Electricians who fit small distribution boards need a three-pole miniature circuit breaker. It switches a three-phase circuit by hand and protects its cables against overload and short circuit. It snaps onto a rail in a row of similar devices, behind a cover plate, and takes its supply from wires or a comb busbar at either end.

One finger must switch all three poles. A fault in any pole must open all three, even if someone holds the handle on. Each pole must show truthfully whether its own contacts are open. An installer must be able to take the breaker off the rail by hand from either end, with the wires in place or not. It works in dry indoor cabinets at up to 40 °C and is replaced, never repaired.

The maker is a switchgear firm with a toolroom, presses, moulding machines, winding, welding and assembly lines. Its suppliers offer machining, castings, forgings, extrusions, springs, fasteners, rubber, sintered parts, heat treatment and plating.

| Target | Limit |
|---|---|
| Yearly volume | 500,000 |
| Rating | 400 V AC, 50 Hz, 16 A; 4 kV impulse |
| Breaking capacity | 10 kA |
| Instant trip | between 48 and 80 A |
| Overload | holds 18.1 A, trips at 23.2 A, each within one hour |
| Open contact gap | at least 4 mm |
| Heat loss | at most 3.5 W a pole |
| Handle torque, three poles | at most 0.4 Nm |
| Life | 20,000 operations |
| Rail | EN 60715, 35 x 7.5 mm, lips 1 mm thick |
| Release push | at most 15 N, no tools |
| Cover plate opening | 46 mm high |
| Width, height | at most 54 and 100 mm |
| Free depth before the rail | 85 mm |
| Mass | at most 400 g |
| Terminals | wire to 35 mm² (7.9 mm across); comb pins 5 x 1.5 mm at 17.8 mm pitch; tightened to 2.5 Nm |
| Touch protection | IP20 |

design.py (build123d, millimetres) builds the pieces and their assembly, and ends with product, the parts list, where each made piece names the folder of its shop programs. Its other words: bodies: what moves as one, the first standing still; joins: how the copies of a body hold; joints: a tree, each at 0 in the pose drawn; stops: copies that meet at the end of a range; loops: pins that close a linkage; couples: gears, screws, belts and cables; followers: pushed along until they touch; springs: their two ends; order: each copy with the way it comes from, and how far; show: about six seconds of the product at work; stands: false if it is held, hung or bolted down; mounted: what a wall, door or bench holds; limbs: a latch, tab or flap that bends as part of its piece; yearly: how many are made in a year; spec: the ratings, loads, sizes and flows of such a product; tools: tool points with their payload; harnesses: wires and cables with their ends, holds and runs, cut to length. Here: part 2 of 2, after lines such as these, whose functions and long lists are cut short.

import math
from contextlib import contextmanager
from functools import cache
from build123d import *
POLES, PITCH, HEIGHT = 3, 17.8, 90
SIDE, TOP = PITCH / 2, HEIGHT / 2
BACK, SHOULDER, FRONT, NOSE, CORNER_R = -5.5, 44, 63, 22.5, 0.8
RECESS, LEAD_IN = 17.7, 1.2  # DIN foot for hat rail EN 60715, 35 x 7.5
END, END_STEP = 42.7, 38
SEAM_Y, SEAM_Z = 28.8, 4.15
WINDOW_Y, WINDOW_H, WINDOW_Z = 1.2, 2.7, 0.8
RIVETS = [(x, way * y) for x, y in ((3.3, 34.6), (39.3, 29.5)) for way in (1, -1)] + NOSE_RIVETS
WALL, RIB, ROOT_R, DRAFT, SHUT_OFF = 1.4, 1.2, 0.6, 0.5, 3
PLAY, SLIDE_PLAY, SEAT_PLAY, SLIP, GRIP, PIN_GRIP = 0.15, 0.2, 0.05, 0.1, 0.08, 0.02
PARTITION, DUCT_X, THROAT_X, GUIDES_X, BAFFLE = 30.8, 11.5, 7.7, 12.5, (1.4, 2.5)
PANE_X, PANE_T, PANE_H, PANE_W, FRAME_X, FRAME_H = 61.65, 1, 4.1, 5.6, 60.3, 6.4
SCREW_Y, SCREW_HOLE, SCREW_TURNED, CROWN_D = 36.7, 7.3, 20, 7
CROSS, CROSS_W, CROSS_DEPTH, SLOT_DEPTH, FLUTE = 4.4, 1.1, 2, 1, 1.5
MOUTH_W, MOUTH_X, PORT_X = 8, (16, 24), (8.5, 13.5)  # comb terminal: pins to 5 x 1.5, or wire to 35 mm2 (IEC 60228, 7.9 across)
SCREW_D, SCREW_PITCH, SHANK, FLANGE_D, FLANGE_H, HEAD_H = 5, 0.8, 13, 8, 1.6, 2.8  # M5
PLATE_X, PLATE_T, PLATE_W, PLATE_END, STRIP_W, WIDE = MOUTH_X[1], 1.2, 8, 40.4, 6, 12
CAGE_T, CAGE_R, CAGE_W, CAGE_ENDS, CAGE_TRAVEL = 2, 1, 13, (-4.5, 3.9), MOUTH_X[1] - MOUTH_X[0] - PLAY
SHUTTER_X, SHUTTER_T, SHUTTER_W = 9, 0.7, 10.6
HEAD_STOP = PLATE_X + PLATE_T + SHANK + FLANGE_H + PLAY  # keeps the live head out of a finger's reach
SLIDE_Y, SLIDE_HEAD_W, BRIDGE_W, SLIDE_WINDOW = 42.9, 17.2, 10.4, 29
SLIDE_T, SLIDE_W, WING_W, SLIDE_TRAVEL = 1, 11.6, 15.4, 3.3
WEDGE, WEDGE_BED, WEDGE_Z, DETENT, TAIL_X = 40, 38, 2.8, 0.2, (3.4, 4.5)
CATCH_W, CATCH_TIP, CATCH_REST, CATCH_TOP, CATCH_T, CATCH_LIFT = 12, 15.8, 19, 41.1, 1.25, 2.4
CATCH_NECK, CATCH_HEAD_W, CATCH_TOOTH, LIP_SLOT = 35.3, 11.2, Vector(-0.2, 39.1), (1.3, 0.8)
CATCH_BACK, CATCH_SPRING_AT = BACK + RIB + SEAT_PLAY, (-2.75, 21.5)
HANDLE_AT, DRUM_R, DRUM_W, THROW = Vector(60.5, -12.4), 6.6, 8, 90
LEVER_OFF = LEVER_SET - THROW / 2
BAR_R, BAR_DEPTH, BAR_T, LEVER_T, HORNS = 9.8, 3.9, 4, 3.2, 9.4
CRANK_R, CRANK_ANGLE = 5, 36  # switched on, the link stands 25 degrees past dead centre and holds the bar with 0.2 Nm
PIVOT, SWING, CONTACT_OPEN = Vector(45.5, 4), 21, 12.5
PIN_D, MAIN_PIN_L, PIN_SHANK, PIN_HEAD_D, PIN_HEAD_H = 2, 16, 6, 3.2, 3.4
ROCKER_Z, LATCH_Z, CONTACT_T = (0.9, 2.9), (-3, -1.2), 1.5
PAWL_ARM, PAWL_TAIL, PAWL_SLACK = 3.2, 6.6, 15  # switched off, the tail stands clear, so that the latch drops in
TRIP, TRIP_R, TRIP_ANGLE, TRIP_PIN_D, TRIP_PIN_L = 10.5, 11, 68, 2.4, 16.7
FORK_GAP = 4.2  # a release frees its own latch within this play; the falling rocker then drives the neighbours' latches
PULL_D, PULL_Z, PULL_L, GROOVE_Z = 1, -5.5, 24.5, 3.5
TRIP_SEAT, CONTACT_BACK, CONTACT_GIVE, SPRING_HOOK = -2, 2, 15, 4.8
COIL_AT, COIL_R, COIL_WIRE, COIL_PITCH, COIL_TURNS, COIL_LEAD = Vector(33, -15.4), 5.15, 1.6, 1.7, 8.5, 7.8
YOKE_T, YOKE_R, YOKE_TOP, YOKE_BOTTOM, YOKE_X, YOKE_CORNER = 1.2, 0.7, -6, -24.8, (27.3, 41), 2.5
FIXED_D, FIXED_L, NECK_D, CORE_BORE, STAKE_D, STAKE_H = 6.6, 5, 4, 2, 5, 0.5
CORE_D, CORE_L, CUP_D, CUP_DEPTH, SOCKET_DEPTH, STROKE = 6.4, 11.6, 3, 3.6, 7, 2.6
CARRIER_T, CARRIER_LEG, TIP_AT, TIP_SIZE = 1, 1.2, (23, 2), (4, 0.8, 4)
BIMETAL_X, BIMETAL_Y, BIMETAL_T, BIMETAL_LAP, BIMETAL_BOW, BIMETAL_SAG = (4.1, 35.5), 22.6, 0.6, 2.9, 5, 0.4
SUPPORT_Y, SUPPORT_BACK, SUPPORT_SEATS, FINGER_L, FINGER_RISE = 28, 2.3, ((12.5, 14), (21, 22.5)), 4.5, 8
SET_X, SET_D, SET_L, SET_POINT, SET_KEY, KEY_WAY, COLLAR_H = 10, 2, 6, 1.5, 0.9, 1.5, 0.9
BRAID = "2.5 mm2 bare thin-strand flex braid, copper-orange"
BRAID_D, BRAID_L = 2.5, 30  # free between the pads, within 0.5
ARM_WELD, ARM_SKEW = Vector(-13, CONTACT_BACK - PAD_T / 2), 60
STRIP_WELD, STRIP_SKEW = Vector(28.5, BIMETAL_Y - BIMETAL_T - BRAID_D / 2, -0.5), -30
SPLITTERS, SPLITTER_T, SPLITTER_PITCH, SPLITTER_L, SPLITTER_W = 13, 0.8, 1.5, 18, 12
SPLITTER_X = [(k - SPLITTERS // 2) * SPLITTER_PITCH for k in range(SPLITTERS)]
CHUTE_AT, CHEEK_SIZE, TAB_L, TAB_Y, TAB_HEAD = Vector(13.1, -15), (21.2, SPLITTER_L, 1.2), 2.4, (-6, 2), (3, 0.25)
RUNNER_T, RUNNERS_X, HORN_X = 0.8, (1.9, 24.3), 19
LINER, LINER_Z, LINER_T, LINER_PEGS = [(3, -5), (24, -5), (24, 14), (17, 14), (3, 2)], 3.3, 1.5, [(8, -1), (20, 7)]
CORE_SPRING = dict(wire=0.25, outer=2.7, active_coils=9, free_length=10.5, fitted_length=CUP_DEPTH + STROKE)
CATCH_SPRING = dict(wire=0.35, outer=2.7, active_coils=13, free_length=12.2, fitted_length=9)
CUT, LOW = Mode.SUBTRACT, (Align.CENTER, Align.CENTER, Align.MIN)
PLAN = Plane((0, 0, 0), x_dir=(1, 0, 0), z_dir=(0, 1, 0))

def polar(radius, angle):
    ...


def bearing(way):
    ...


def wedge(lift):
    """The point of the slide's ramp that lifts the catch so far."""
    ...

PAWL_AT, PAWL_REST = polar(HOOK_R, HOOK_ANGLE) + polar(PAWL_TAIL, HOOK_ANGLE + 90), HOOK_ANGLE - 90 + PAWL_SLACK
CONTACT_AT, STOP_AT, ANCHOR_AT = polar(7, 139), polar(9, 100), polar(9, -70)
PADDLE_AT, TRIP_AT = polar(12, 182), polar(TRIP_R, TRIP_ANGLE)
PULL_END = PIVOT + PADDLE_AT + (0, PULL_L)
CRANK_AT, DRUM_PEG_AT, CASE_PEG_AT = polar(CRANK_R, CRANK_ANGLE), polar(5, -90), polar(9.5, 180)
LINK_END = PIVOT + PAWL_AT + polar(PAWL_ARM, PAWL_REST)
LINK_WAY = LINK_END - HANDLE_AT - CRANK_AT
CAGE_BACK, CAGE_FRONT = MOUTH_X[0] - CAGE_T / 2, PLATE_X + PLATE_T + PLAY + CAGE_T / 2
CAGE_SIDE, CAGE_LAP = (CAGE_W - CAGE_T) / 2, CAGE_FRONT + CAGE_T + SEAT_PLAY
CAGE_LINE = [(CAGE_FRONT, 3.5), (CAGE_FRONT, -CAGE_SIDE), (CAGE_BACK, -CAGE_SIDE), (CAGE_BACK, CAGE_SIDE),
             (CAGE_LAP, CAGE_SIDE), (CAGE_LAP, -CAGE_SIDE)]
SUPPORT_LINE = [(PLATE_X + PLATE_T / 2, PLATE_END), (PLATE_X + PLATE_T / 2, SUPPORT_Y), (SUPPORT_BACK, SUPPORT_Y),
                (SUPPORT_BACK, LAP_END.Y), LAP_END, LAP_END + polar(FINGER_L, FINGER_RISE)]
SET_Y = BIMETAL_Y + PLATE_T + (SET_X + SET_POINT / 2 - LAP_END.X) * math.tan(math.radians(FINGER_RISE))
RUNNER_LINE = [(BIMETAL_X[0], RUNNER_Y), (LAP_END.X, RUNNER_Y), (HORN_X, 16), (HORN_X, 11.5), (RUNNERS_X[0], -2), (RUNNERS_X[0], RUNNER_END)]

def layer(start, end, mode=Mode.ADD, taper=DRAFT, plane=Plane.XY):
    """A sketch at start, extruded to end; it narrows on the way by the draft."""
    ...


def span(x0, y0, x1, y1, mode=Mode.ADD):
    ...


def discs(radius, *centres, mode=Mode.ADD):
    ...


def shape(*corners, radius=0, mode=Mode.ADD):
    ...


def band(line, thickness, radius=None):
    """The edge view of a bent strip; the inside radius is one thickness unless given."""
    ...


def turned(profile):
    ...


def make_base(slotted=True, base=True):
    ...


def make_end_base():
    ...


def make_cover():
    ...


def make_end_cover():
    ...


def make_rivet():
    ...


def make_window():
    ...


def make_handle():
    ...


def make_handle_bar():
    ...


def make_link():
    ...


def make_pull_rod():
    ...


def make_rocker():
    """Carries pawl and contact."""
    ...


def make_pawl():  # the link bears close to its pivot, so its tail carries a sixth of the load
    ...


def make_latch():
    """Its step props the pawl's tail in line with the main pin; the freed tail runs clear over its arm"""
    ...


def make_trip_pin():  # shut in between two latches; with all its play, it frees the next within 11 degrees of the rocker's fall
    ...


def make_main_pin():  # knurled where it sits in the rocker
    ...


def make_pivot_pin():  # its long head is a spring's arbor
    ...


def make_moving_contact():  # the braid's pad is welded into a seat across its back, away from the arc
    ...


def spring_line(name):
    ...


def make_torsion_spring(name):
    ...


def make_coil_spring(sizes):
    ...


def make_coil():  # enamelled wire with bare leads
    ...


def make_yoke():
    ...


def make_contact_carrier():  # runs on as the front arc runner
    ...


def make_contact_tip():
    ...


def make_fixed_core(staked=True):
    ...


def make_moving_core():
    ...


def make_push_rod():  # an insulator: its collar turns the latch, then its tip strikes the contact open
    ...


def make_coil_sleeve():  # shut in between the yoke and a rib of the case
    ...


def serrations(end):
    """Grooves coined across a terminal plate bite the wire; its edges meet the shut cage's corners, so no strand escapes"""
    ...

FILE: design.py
def make_terminal_plate(formed=True):
    top = YOKE_BOTTOM - RIB - 2 * SEAT_PLAY
    with BuildPart() as plate:
        with layer(PLATE_X, PLATE_X + PLATE_T, taper=0, plane=Plane.YZ) as blank:
            span(top, -WIDE / 2, 2 * SEAT_PLAY - PARTITION, WIDE / 2)
            span(top, -PLATE_W / 2, -PLATE_END, PLATE_W / 2)
            fillet(blank.vertices(), 0.5)
        if formed:
            serrations(-1)
    return plate.part


def make_bimetal_support():
    """The upper terminal plate runs on as a hairpin that the calibration screw spreads, so no plastic bears the setting"""
    with BuildPart() as support:
        with layer(-PLATE_W / 2, PLATE_W / 2, taper=0):
            band(SUPPORT_LINE, PLATE_T)
        with Locations((SET_X, SUPPORT_Y + COLLAR_H / 2)):  # extruded collar
            Cylinder((SET_D + PLATE_T) / 2, PLATE_T + COLLAR_H, rotation=(90, 0, 0))
            Cylinder(SET_D / 2, PLATE_T + COLLAR_H, rotation=(90, 0, 0), mode=CUT)
        serrations(1)
    return support.part


def make_bimetal():  # specific deflection 15e-6 a kelvin, 0.65 ohm mm2 a metre
    with BuildPart() as strip:
        with layer(0, BIMETAL_T, taper=0, plane=Plane.XZ):
            RectangleRounded(BIMETAL_X[1] - BIMETAL_X[0], STRIP_W, 0.5, align=(Align.MIN, Align.CENTER))
    return strip.part


def make_calibration_screw():  # ISO 4026; tilts the bimetal's root, and is lacquered once set
    with BuildPart() as screw:
        with layer(0, -SET_L, taper=0):
            Circle(SET_D / 2)
        chamfer(screw.edges().sort_by(Axis.Z)[0], (SET_D - SET_POINT) / 2)
        with layer(0, -1.5, CUT, 0):
            RegularPolygon(SET_KEY / 2, 6, major_radius=False)
    return screw.part


def make_arc_runner():
    with BuildPart() as runner:
        with layer(-STRIP_W / 2, STRIP_W / 2, taper=0):
            band(RUNNER_LINE, RUNNER_T)
    return runner.part


def make_splitter_plate(staked=True):  # every other one is turned over, so that the tabs are staggered
    x, y = SPLITTER_L / 2, SPLITTER_W / 2
    (head_l, head_h), grip = TAB_HEAD, CHEEK_SIZE[2]
    with BuildPart() as plate:
        with layer(-SPLITTER_T / 2, SPLITTER_T / 2, taper=0):
            shape((-x, -y), (x, -y), (x, -3.6), (1, -0.8), (1, 0.8), (x, 3.6), (x, y), (-x, y), radius=0.5)
            with Locations(*[Rot(Z=turn) * Pos(at, y) for at in TAB_Y for turn in (0, 180)]):
                Rectangle(TAB_L, 2 * (grip if staked else grip + head_h * head_l / TAB_L))
                if staked:
                    span(-head_l / 2, grip, head_l / 2, grip + head_h)
    return plate.part


def make_chute_cheek():  # a thermoset that doesn't melt, since a steel-rule die cuts no such slots in fibre
    with BuildPart() as cheek:
        with layer(0, CHEEK_SIZE[2], taper=0):
            RectangleRounded(*CHEEK_SIZE[:2], 0.5)
            with Locations(*[(x, at * (-1) ** k) for k, x in enumerate(SPLITTER_X) for at in TAB_Y]):
                Rectangle(SPLITTER_T + SLIP, TAB_L + SLIP, mode=CUT)
    return cheek.part


def make_arc_liner():
    with BuildPart() as liner:
        with layer(0, LINER_T, taper=0):
            shape(*LINER, radius=1)
            discs(PIN_D / 2, *LINER_PEGS, mode=CUT)
    return liner.part


def make_cage():
    """A folded box whose lapped ends carry five turns of thread"""
    with BuildPart() as cage:
        with layer(*CAGE_ENDS, taper=0):
            band(CAGE_LINE, CAGE_T, CAGE_R)
        with layer(PLATE_X, SHOULDER, CUT, 0, Plane.YZ):
            Circle(SCREW_D / 2)
    return cage.part


def make_shutter():
    """Covers the live ends of cage and plate, travels with the cage by two lugs, and shuts the room behind it"""
    back, front, side = CAGE_BACK - CAGE_T / 2 - SEAT_PLAY, CAGE_LAP + CAGE_T / 2 + SEAT_PLAY, SHUTTER_W / 2
    with BuildPart() as shutter:
        with layer(0, SHUTTER_T, taper=0):
            span(SHUTTER_X, -side, front + SHUTTER_T, side)
            span(MOUTH_X[0], -MOUTH_W / 2 - SLIP, PLATE_X, MOUTH_W / 2 + SLIP, CUT)
        with layer(0, -RIB, taper=0):
            span(back - SHUTTER_T, -side, back, side)
            span(front, -side, front + SHUTTER_T, side)
    return shutter.part


def screw_profile(diameter=SCREW_D):
    top = SHANK + HEAD_H
    return [(0, 0), (diameter / 2 - 0.4, 0), (diameter / 2, 0.5), (diameter / 2, SHANK), (FLANGE_D / 2, SHANK),
            (FLANGE_D / 2, SHANK + FLANGE_H), (CROWN_D / 2, SHANK + FLANGE_H), (CROWN_D / 2, top - 0.4), (CROWN_D / 2 - 0.4, top),
            (1.5, top), (0.7, top - CROSS_DEPTH), (0, top - CROSS_DEPTH)]


def cross_outline():
    """A recess for a PZ2 bit: four wings with a fine flute between each two; the header's punch has straight walls"""
    arm, half = CROSS / 2, CROSS_W / 2
    quarter = [(arm, -half), (arm, half), (half + 0.4, half), (FLUTE, FLUTE), (half, half + 0.4)]
    return [(x * c - y * s, x * s + y * c) for c, s in ((1, 0), (0, 1), (-1, 0), (0, -1)) for x, y in quarter]


def make_terminal_screw():
    top = SHANK + HEAD_H
    with BuildPart() as screw:
        turned(screw_profile())
        with layer(top, top - CROSS_DEPTH, CUT, 0):
            shape(*cross_outline())
        with layer(top, top - SLOT_DEPTH, CUT, 0):
            Rectangle(FLANGE_D, CROSS_W)
    return screw.part


def slide_tail():  # a wall across the slide, and a block for a wedge on each side of the catch's neck
    with BuildPart() as tail:
        with layer(SLIDE_Y, WEDGE_BED + SLIP, plane=PLAN):
            span(TAIL_X[0] + SLIP, -SLIDE_W / 2, TAIL_X[1], SLIDE_W / 2)
        with layer(SLIDE_Y, WEDGE_BED + SLIP, taper=SHUT_OFF, plane=PLAN):
            for way in (1, -1):
                span(wedge(-SLIP - PLAY).X, way * WEDGE_Z, sum(TAIL_X) / 2, way * SLIDE_W / 2)
    return tail.part


def make_release_slide():
    """Pushed toward the rail, it lifts the catch and clicks into a detent; drawn off that by its lip, it springs back."""
    notch = CATCH_TOOTH + (SLIDE_TRAVEL, CATCH_LIFT - DETENT)
    with BuildPart() as slide:
        add(slide_tail())
        with layer(-SLIDE_W, SLIDE_W, CUT, 0):  # ramp, crest and detent
            shape(wedge(-1), wedge(CATCH_LIFT), notch, (TAIL_X[0], notch.Y), (TAIL_X[0], SLIDE_Y), (BACK, SLIDE_Y))
        with layer(SLIDE_Y, SLIDE_Y + SLIDE_T, plane=PLAN):
            span(TAIL_X[0], -SLIDE_W / 2, END_STEP + 1, SLIDE_W / 2)
            span(END_STEP, -WING_W / 2, SHOULDER - 1, WING_W / 2)
            for x0, x1 in ((TAIL_X[1], PORT_X[1]), (MOUTH_X[0], SLIDE_WINDOW)):
                span(x0, -MOUTH_W / 2 - SLIP, x1, MOUTH_W / 2 + SLIP, CUT)
        with layer(SLIDE_Y, TOP, plane=PLAN):
            span(PORT_X[1], -BRIDGE_W / 2, MOUTH_X[0], BRIDGE_W / 2)
            span(END_STEP + SLIDE_TRAVEL, -SLIDE_HEAD_W / 2, SHOULDER, SLIDE_HEAD_W / 2)
        fillet(slide.edges().group_by(Axis.Y)[-1].sort_by(Axis.X)[-1], 0.5)
    return slide.part


def make_rail_catch():
    x, y = CATCH_SPRING_AT
    with BuildPart() as catch:
        with layer(0, CATCH_W / 2):
            shape((-LIP_SLOT[0], CATCH_TIP), (-LIP_SLOT[1], CATCH_TIP + 2), (-LIP_SLOT[1], CATCH_REST), (0, CATCH_REST), (0, CATCH_NECK),
                  (-CATCH_T, CATCH_NECK), (-CATCH_T, y), (CATCH_BACK, y), (CATCH_BACK, RECESS + 0.5), (-LIP_SLOT[0] - 0.5, CATCH_TIP))
        with layer(CATCH_W / 2, RIB / 2, CUT):  # coring
            span(CATCH_BACK + RIB, RECESS + 0.5, -LIP_SLOT[1] - RIB, y - RIB)
        with layer(0, WEDGE_Z - 2 * PLAY):
            span(-CATCH_T, CATCH_NECK - 1, 0, CATCH_TOP)
        with layer(0, CATCH_HEAD_W / 2):  # the head, whose tooth rides on the slide's wedges
            shape(CATCH_TOOTH, (0, CATCH_TOOTH.Y + 0.2), (0, CATCH_TOP), (-CATCH_T, CATCH_TOP), (-CATCH_T, CATCH_TOOTH.Y + 0.55))
        mirror(about=Plane.XY)
        with Locations((x, y)):
            Cylinder(0.9, 3, rotation=(90, 0, 0))
    return catch.part


# Places in the product
poles = [Plane(((k - 1) * PITCH, 0, TOP), x_dir=(0, -1, 0), z_dir=(-1, 0, 0)).location for k in range(POLES)]
ends = [pole * Rot(X=turn) for pole in poles for turn in (0, 180)]
UPRIGHT = Rot(X=-90)
YOKE_SEAT = Pos(COIL_AT.X, YOKE_TOP - YOKE_T) * UPRIGHT
CORE_SEAT = YOKE_SEAT * Pos(Z=-FIXED_L - STROKE)
CONTACT_SEAT = Pos(PIVOT + CONTACT_AT) * Rot(Z=-CONTACT_OPEN)
SPRING_SEATS = {"handle": Pos(HANDLE_AT) * Pos(Z=4.7), "opening": Pos(PIVOT) * Pos(Z=6.8),
                "contact": CONTACT_SEAT * Pos(Z=-3.9), "latch": Pos(PIVOT) * Pos(Z=-5.5)}

if __name__ == "__main__":
    def each(piece, *seats, on=poles):
        return [place * seat * piece for place in on for seat in seats or [Pos()]]

    splitter_seats = [Pos(CHUTE_AT + (x, 0)) * Plane.YZ.location * Rot(X=180 * k) for k, x in enumerate(SPLITTER_X)]
    cheek_seats = [Pos(CHUTE_AT) * Rot(X=turn) * Pos(Z=SPLITTER_W / 2) for turn in (0, 180)]
    pin_seats = [Pos(PIVOT + at) * Pos(Z=z - PLAY + PIN_SHANK) * Rot(X=180)
                 for at, z in ((CONTACT_AT, -CONTACT_T / 2), (PAWL_AT, LATCH_Z[0]))]
    assembly = Compound(children=[
        poles[0] * make_end_base(),  # End base-1
        *each(make_base(), on=poles[1:]),  # Base
        *each(make_cover(), on=poles[:-1]),  # Cover
        poles[-1] * make_end_cover(),  # End cover-1
        *each(make_rivet(), *[Pos(at) for at in RIVETS], on=poles[1:2]),  # Rivet
        *each(make_window(), Pos(PANE_X, WINDOW_Y, -SEAM_Z)),  # Window
        *each(make_handle(), Pos(HANDLE_AT)),  # Handle
        poles[1] * Pos(HANDLE_AT) * Rot(Z=LEVER_OFF) * Plane.YZ.offset(BAR_R).location * make_handle_bar(),  # Handle bar-1
        *each(make_link(), Pos(HANDLE_AT + CRANK_AT) * Rot(Z=bearing(LINK_WAY))),  # Link
        *each(make_rocker(), Pos(PIVOT)),  # Rocker
        *each(make_main_pin(), Pos(PIVOT) * Pos(Z=-MAIN_PIN_L / 2)),  # Main pin
        *each(make_pivot_pin(), *pin_seats),  # Pivot pin
        *each(make_pawl(), Pos(PIVOT + PAWL_AT) * Rot(Z=PAWL_REST)),  # Pawl
        *each(make_latch(), Pos(PIVOT)),  # Latch
        *each(make_trip_pin(), Pos(PIVOT + TRIP_AT) * Pos(Z=TRIP_SEAT - TRIP_PIN_L), on=poles[:-1]),  # Trip pin
        *each(make_moving_contact(), CONTACT_SEAT),  # Moving contact
        *each(make_torsion_spring("handle"), SPRING_SEATS["handle"]),  # Handle spring
        *each(make_torsion_spring("opening"), SPRING_SEATS["opening"]),  # Opening spring
        *each(make_torsion_spring("contact"), SPRING_SEATS["contact"]),  # Contact spring
        *each(make_torsion_spring("latch"), SPRING_SEATS["latch"]),  # Latch spring
        *each(make_contact_carrier()),  # Contact carrier
        *each(make_contact_tip(), Pos(TIP_AT)),  # Contact tip
        *each(make_coil(), Pos(COIL_AT) * UPRIGHT),  # Coil
        *each(make_yoke()),  # Yoke
        *each(make_fixed_core(), YOKE_SEAT),  # Fixed core
        *each(make_coil_sleeve(), YOKE_SEAT),  # Coil sleeve
        *each(make_moving_core(), CORE_SEAT),  # Moving core
        *each(make_push_rod(), CORE_SEAT * Pos(Z=-SOCKET_DEPTH)),  # Push rod
        *each(make_coil_spring(CORE_SPRING), CORE_SEAT * Pos(Z=-CUP_DEPTH)),  # Core spring
        *each(make_terminal_plate()),  # Terminal plate
        *each(make_bimetal_support()),  # Bimetal support
        *each(make_bimetal(), Pos(BIMETAL_X[0], BIMETAL_Y)),  # Bimetal
        *each(make_calibration_screw(), Pos(SET_X, SET_Y + SET_L) * UPRIGHT),  # Calibration screw
        *each(make_pull_rod(), Pos(PIVOT + PADDLE_AT)),  # Pull rod
        *each(make_arc_runner()),  # Arc runner
        *each(make_splitter_plate(), *splitter_seats),  # Splitter plate
        *each(make_chute_cheek(), *cheek_seats),  # Chute cheek
        *each(make_arc_liner(), Pos(Z=LINER_Z), Pos(Z=-LINER_Z - LINER_T)),  # Arc liner
        *each(make_cage(), Pos(0, SCREW_Y) * UPRIGHT, on=ends),  # Cage
        *each(make_shutter(), Pos(0, SCREW_Y + CAGE_ENDS[1]) * UPRIGHT, on=ends),  # Shutter
        *each(make_terminal_screw(), Pos(PLATE_X + PLATE_T, SCREW_Y) * Rot(Y=90) * Rot(Z=SCREW_TURNED), on=ends),  # Terminal screw
        *each(make_release_slide(), on=ends),  # Release slide
        *each(make_rail_catch(), on=ends),  # Rail catch
        *each(make_coil_spring(CATCH_SPRING), Pos(CATCH_SPRING_AT) * UPRIGHT, on=ends),  # Catch spring
    ])


def at(place, point=(0, 0, 0)):
    return list((place * Pos(Vector(point))).position)


def weld(copy, place, skew):
    """A braid's pad, resistance-welded at place; the braid leaves it along X, turned toward Z by skew."""
    return {"on": copy, "by": "weld", "at": at(place), "out": list((place * Rot(Y=-skew)).x_axis.direction)}


def copies(number, *names):
    return [f"{name}-{number}" for name in names]


def put(names, way, travel=30):
    return {"put": [names] if isinstance(names, str) else names, "from": way, "travel": travel}


def group(name, first, *steps):
    return {"group": name, "steps": [{"put": [first]}, *steps]}


def freed_pawl(handle, rocker=0):
    """How far an unlatched pawl swings in, with handle and rocker at these angles."""
    way = HANDLE_AT + polar(CRANK_R, CRANK_ANGLE + handle) - PIVOT - PAWL_AT.rotate(Axis.Z, rocker)
    knee = math.acos((way.length**2 + PAWL_ARM**2 - LINK_WAY.length**2) / (2 * PAWL_ARM * way.length))
    return round(bearing(way) - math.degrees(knee) - PAWL_REST - rocker, 1)


DEAD_CENTRE = round(bearing(PIVOT + PAWL_AT - HANDLE_AT) - CRANK_ANGLE)
FORK_PLAY = round(math.degrees((FORK_GAP - TRIP_PIN_D) / 2 / TRIP_R), 1)


def state(seconds, handle, pawls, latches, cause=()):
    """Pawls and latches: of the middle pole, and of the outer ones."""
    moves = {f"{name} {n + 1}": pair[n != 1] for name, pair in (("pawl", pawls), ("latch", latches)) for n in range(POLES)}
    return {"move": {"handle": handle, **moves, **dict(cause)}, "seconds": seconds}


def trip(release, travel, latch):
    """Switched on; a release frees the middle pole, whose rocker unlatches the others with the bar still up; the bar drops and resets them."""
    latched, half_open, free = -PAWL_SLACK, SWING - FORK_PLAY - TRIP / 2, -TRIP / 2
    return [state(0.1, THROW / 10, (latched, latched), (0, 0)), state(0.7, THROW, (latched, latched), (0, 0)),
            state(0.4, THROW, (latched, latched), (latch, latch + FORK_PLAY), {release: travel}),
            state(0.2, THROW, (freed_pawl(THROW, half_open), latched), (0, free), {release: travel / 2}),
            state(0.2, THROW, (freed_pawl(THROW), freed_pawl(THROW, half_open)), (0, FORK_PLAY - half_open)),
            *[state(0.15, angle, [freed_pawl(angle)] * 2, (aside, aside)) | {"steady": True}
              for angle, aside in ((THROW, 0), (DEAD_CENTRE, 0), (50, 0), (30, free), (15, free), (0, free))],
            state(0.3, 0, (0, 0), (0, 0), {release: 0})]


GREY, BLUE, NATURAL = "#d2d1d6 plastic", "#56637b plastic", "#e8e2d0 plastic"
NYLON, PBT, STEEL, COPPER = "PA6-GF30 V0", "PBT-GF30 V0", "steel DC01", "copper ETP"
MADE = [
    (NYLON, GREY, "End base", "Base", "Cover", "End cover"),
    (NYLON, BLUE, "Handle", "Handle bar", "Release slide"),
    (NYLON, NATURAL, "Trip pin", "Push rod"),
    ("acetal (POM)", BLUE, "Rail catch"),
    ("PA6 V0", NATURAL, "Arc liner"),
    ("BMC", "#a8503c plastic", "Chute cheek"),
    ("PA6 V0", "black plastic", "Shutter"),
    ("PC V0", "clear", "Window"),
    (PBT, "#86b018 plastic", "Rocker"),
    (PBT, "#c8281e plastic", "Latch"),
    (PBT, NATURAL, "Coil sleeve"),
    ("PPS-GF40", "black plastic", "Pawl"),
    (COPPER, "copper", "Coil", "Contact carrier"),
    (COPPER, "silver", "Moving contact", "Terminal plate", "Bimetal support"),
    ("silver contact AgSnO2", "silver", "Contact tip"),
    (STEEL, "zinc steel", "Cage", "Yoke"),
    (STEEL, "copper", "Arc runner", "Splitter plate"),
    ("bimetal strip steel", "steel", "Bimetal"),
    ("cold-heading steel C10C", "zinc steel", "Fixed core", "Moving core", "Pivot pin", "Main pin"),
    ("bolt steel 23MnB4", "zinc steel", "Terminal screw"),
    ("brass C260", "brass", "Rivet"),
    ("stainless spring steel 301", "stainless steel", "Link", "Pull rod"),
    ("stainless steel 304", "stainless steel", "Core spring", "Catch spring"),
    ("spring steel", "steel", "Handle spring", "Opening spring", "Contact spring", "Latch spring")]
AMPS = 16
THREAD = {"d": SCREW_D, "pitch": SCREW_PITCH}
MORE = {"Rivet": {"set": True}, "Fixed core": {"set": True}, "Splitter plate": {"set": True},
        "Cage": {"threads": [{"male": False, **THREAD, "from": [CAGE_LAP + CAGE_T / 2, 0, 0], "to": [PLATE_X + PLATE_T, 0, 0]}]},
        "Terminal screw": {"threads": [{"male": True, **THREAD, "from": [0, 0, 0], "to": [0, 0, SHANK - SCREW_PITCH]}]}}
RIGHT, LEFT, UP, DOWN, AHEAD, BEHIND = [1, 0, 0], [-1, 0, 0], [0, 0, 1], [0, 0, -1], [0, -1, 0], [0, 1, 0]
BASES, COVERS = ["End base-1", "Base-1", "Base-2"], ["Cover-1", "Cover-2", "End cover-1"]
SCREW_TURNS = 360 * CAGE_TRAVEL / SCREW_PITCH

bodies = {"case": BASES + COVERS}
joins, joints, stops, loops, couples, followers, limbs, springs, harnesses, order = ([] for _ in range(10))


def joint(name, members, kind, on, place, axis, travel=None):
    bodies[name] = members
    joints.append({"name": name, "type": kind, "on": on, "moves": name, "at": place, "axis": axis, **({"range": travel} if travel else {})})


joint("handle", ["Handle bar-1", *[f"Handle-{n + 1}" for n in range(POLES)]], "hinge", "case", at(poles[1], HANDLE_AT), LEFT, [0, THROW])
stops += [{"joint": "handle", "at": end, "between": ["Handle-2", "Base-1"]} for end in (0, THROW)]

for n, end in enumerate(ends, 1):
    screw, cage, slide, catch = (f"{name} {n}" for name in ("screw", "cage", "release", "catch"))
    base, axis = BASES[(n - 1) // 2], at(end, (HEAD_STOP + 0.3, SCREW_Y))
    joint(screw, copies(n, "Terminal screw"), "hinge", "case", axis, BEHIND, [0, SCREW_TURNS])
    joint(cage, copies(n, "Cage", "Shutter"), "slide", "case", axis, AHEAD, [0, CAGE_TRAVEL])
    joint(slide, copies(n, "Release slide"), "slide", "case", at(end, (END_STEP, SLIDE_Y)), BEHIND, [0, SLIDE_TRAVEL])
    joint(catch, copies(n, "Rail catch"), "slide", "case", at(end, CATCH_SPRING_AT), UP if n % 2 else DOWN, [0, CATCH_LIFT])
    couples.append({"follows": cage, "drive": screw, "ratio": SCREW_PITCH / 360, "between": copies(n, "Cage", "Terminal screw")})
    followers.append({"joint": catch, "between": copies(n, "Rail catch", "Release slide"), "toward": -1})
    stops += [{"joint": slide, "at": travel, "between": [f"Release slide-{n}", base]} for travel in (0, SLIDE_TRAVEL)]
    plate = copies((n + 1) // 2, "Bimetal support" if n % 2 else "Terminal plate")
    stops.append({"joint": cage, "at": CAGE_TRAVEL, "between": [f"Cage-{n}", *plate]})
    seat = end * Pos(CATCH_SPRING_AT)
    springs.append({"copy": f"Catch spring-{n}", "from": [catch, at(seat)], "to": ["case", at(seat, (0, CATCH_SPRING["fitted_length"]))]})

for n, (pole, base, cover) in enumerate(zip(poles, BASES, COVERS), 1):
    rocker, pawl, latch, contact, link, core, rod = (
        f"{name} {n}" for name in ("rocker", "pawl", "latch", "contact", "link", "core", "pull rod"))
    upper, lower = 2 * n - 1, 2 * n
    trip_pin = copies(n, "Trip pin") if n < POLES else []
    pins = [f"Main pin-{n}", f"Pivot pin-{upper}", f"Pivot pin-{lower}"]
    splitters = [f"Splitter plate-{(n - 1) * SPLITTERS + k + 1}" for k in range(SPLITTERS)]
    joint(rocker, [f"Rocker-{n}", *pins], "hinge", "case", at(pole, PIVOT), LEFT)
    joint(link, copies(n, "Link"), "hinge", "handle", at(pole, HANDLE_AT + CRANK_AT + (0, 0, -2)), LEFT)
    joint(pawl, copies(n, "Pawl"), "hinge", rocker, at(pole, PIVOT + PAWL_AT + (0, 0, -2)), LEFT, [freed_pawl(DEAD_CENTRE), 0])
    joint(latch, [f"Latch-{n}", *trip_pin], "hinge", rocker, at(pole, PIVOT + (0, 0, -3)), LEFT, [-TRIP, 0])
    joint(contact, copies(n, "Moving contact"), "hinge", rocker, at(pole * CONTACT_SEAT), LEFT, [-CONTACT_GIVE, 0])
    joint(rod, copies(n, "Pull rod"), "hinge", latch, at(pole, PIVOT + PADDLE_AT + (0, 0, -2)), LEFT)
    joint(core, copies(n, "Moving core", "Push rod"), "slide", "case", at(pole * CORE_SEAT), UP, [0, STROKE])
    limbs.append({"name": f"bimetal {n}", "of": f"Bimetal-{n}", "axis": LEFT, "range": [0, BIMETAL_BOW],  # heat bows it evenly
                  "box": [[BIMETAL_LAP, -1, -STRIP_W], [BIMETAL_X[1], 1, STRIP_W]],
                  "at": at(pole, (BIMETAL_X[0] + BIMETAL_LAP, BIMETAL_Y - BIMETAL_T / 2))})
    loops += [{"between": [link, pawl], "at": at(pole, LINK_END + (0, 0, -2)), "axis": LEFT},
              {"between": ["case", rod], "type": "slot", "along": UP, "at": at(pole, PULL_END + (0, 0, GROOVE_Z + 1)), "axis": LEFT}]
    # a latch rests on its rocker's stop until a release reaches it
    followers += [{"joint": latch, "between": copies(n, "Pull rod", "Bimetal"), "toward": 1},
                  {"joint": latch, "between": copies(n, "Latch", "Push rod"), "toward": 1},
                  # the link turns the pawl through its slack onto the latch, and draws it back
                  {"joint": pawl, "between": copies(n, "Pawl", "Latch"), "pushed": True},
                  {"joint": contact, "between": copies(n, "Moving contact", "Contact tip", "Push rod"), "toward": 1}]
    stops += [{"joint": name, "at": travel, "between": pair} for name, travel, pair in (
        (rocker, 0, [f"Rocker-{n}", base]), (latch, 0, copies(n, "Latch", "Rocker")), (contact, 0, copies(n, "Moving contact", "Rocker")),
        (core, 0, copies(n, "Moving core", "Coil sleeve")), (core, STROKE, copies(n, "Moving core", "Fixed core")))]
    for name, first, second in (("handle", "case", "handle"), ("opening", "case", rocker), ("contact", contact, rocker), ("latch", latch, rocker)):
        seat, line = pole * SPRING_SEATS[name], spring_line(name)
        springs.append({"copy": f"{name.title()} spring-{n}", "from": [first, at(seat, line @ 0)], "to": [second, at(seat, line @ 1)]})
    springs.append({"copy": f"Core spring-{n}", "from": [core, at(pole * CORE_SEAT, (0, 0, -CUP_DEPTH))],
                    "to": ["case", at(pole * CORE_SEAT, (0, 0, STROKE))]})
    harnesses.append({  # welded in a jig before any plastic goes on; it hangs free, since a hold would load the bimetal
        "name": f"Braid {n}", "after": f"Moving contact-{n}",
        "ends": {"contact": weld(f"Moving contact-{n}", pole * CONTACT_SEAT * Pos(ARM_WELD), ARM_SKEW),
                 "bimetal": weld(f"bimetal {n}", pole * Pos(STRIP_WELD), STRIP_SKEW)},  # on the length that bows
        "runs": [["contact", BRAID_L, "bimetal"]],
        "wires": [[f"L{n}", "contact.1", "bimetal.1", BRAID, AMPS]]})
    joins += [
        *[[pin, f"Rocker-{n}", "press"] for pin in pins],
        *[[*copies(n, a, b), how] for a, b, how in (  # each weld is a resistance weld, each solder a silver braze
            ("Contact tip", "Contact carrier", "solder"), ("Coil", "Contact carrier", "weld"), ("Coil", "Terminal plate", "weld"),
            ("Bimetal", "Bimetal support", "solder"), ("Arc runner", "Bimetal", "weld"), ("Fixed core", "Contact carrier", "stake"),
            ("Fixed core", "Yoke", "stake"), ("Push rod", "Moving core", "press"))],
        *[[plate, f"Chute cheek-{k}", "stake"] for plate in splitters for k in (upper, lower)],
        [f"Arc liner-{upper}", base, "press"], [f"Arc liner-{lower}", cover, "press"]]  # the runners also keep them on their pegs
    order += [
        group(f"magnet {n}", f"Contact carrier-{n}", put(f"Contact tip-{n}", UP), put(f"Coil-{n}", RIGHT), put(f"Terminal plate-{n}", DOWN),
              put(f"Yoke-{n}", AHEAD), put(f"Fixed core-{n}", DOWN, 50), put(f"Push rod-{n}", UP),
              *[put(name, DOWN, 50) for name in copies(n, "Core spring", "Moving core", "Coil sleeve")],
              put(f"Cage-{lower}", DOWN), put(f"Terminal screw-{lower}", AHEAD), put(f"Shutter-{lower}", DOWN)),
        group(f"thermal {n}", f"Bimetal-{n}", put(f"Arc runner-{n}", DOWN), put(f"Bimetal support-{n}", UP), put(f"Moving contact-{n}", RIGHT),
              put(f"Calibration screw-{n}", UP), put(f"Cage-{upper}", UP), put(f"Terminal screw-{upper}", AHEAD), put(f"Shutter-{upper}", UP)),
        group(f"chute {n}", f"Chute cheek-{upper}", put(splitters, RIGHT), put(f"Chute cheek-{lower}", RIGHT)),
        group(f"lock {n}", f"Rocker-{n}", put(f"@thermal {n}", RIGHT), put(f"Pawl-{n}", RIGHT), put(pins, RIGHT),
              put(f"Contact spring-{n}", RIGHT), put(f"Latch-{n}", RIGHT), put(f"Latch spring-{n}", RIGHT)),
        *[group(f"foot {k}", f"Rail catch-{k}", put(f"Catch spring-{k}", way), put(f"Release slide-{k}", AHEAD))
          for k, way in ((upper, UP), (lower, DOWN))],
        group(f"lid {n}", cover, put(f"Arc liner-{lower}", LEFT)),
        group(f"pole {n}", base, *[put(names, RIGHT) for names in (
            f"Arc liner-{upper}", f"@chute {n}", f"@magnet {n}", copies(n, "Opening spring", "Handle spring", "Window"),
            f"@lock {n}", f"Handle-{n}", copies(n, "Link", "Pull rod"), f"@foot {upper}", f"@foot {lower}", f"@lid {n}", *trip_pin)])]

rivets = [f"Rivet-{k + 1}" for k in range(len(RIVETS))]
joins += [[rivet, half, "stake"] for rivet in rivets for half in (BASES[0], COVERS[-1])]
order += [{"put": ["@pole 2"]}, put("Handle bar-1", [0, -polar(1, LEVER_OFF).X, polar(1, LEVER_OFF).Y]),
          put("@pole 1", LEFT), put("@pole 3", RIGHT), put(rivets, RIGHT, 60)]

product = {
    "name": "Three-pole miniature circuit breaker B16",
    "yearly": 500000,
    "pieces": {**{name: {"folder": name.lower().replace(" ", "_"), "material": material, "finish": finish, **MORE.get(name, {})}
                  for material, finish, *names in MADE for name in names},
               "Calibration screw": {"bought": "ISO4026 M2x6"}},
    "bodies": bodies, "joins": joins, "joints": joints, "stops": stops, "loops": loops, "couples": couples,
    "followers": followers, "limbs": limbs, "springs": springs, "harnesses": harnesses, "order": order,
    "show": [
        *[{"move": {f"{name} {n + 1}": value for n in range(len(ends))}, "seconds": seconds}
          for name, value, seconds in (("release", SLIDE_TRAVEL, 0.4), ("release", 0, 0.3), ("screw", 720, 0.8))],
        *trip("core 2", STROKE, -8.6), *trip("bimetal 2", 4, -6)],
    "stands": False,
    "mounted": BASES + COVERS,
    "spec": {"volts": 400, "amps": AMPS, "hz": 50, "ka": 10, "bil_kv": 4, "watts_lost": 6, "ip": "IP20", "grams": 340,
             "size": [POLES * PITCH, None, HEIGHT],
             "work": [{"drive": "handle", "by": "finger", "out": "rocker 2", "travel": SWING}],
             "loads": [{"joint": "handle", "newton_metres": 0.3}, {"joint": "screw 1", "newton_metres": 2.5}],
             "mates": [["Base-1", "DIN foot", at(poles[1]), BEHIND],  # both hooks are sprung catches
                       *[[base, "comb terminal", at(pole, (sum(MOUTH_X) / 2, -TOP)), DOWN] for pole, base in zip(poles, BASES)]],
             # the wires need a driver; the three lower slides are pushed in one by one, and stay there
             "swap": {"pull": AHEAD, "grip": "Base-1", "release": "release 4", "live": False, "tools": True}},
}
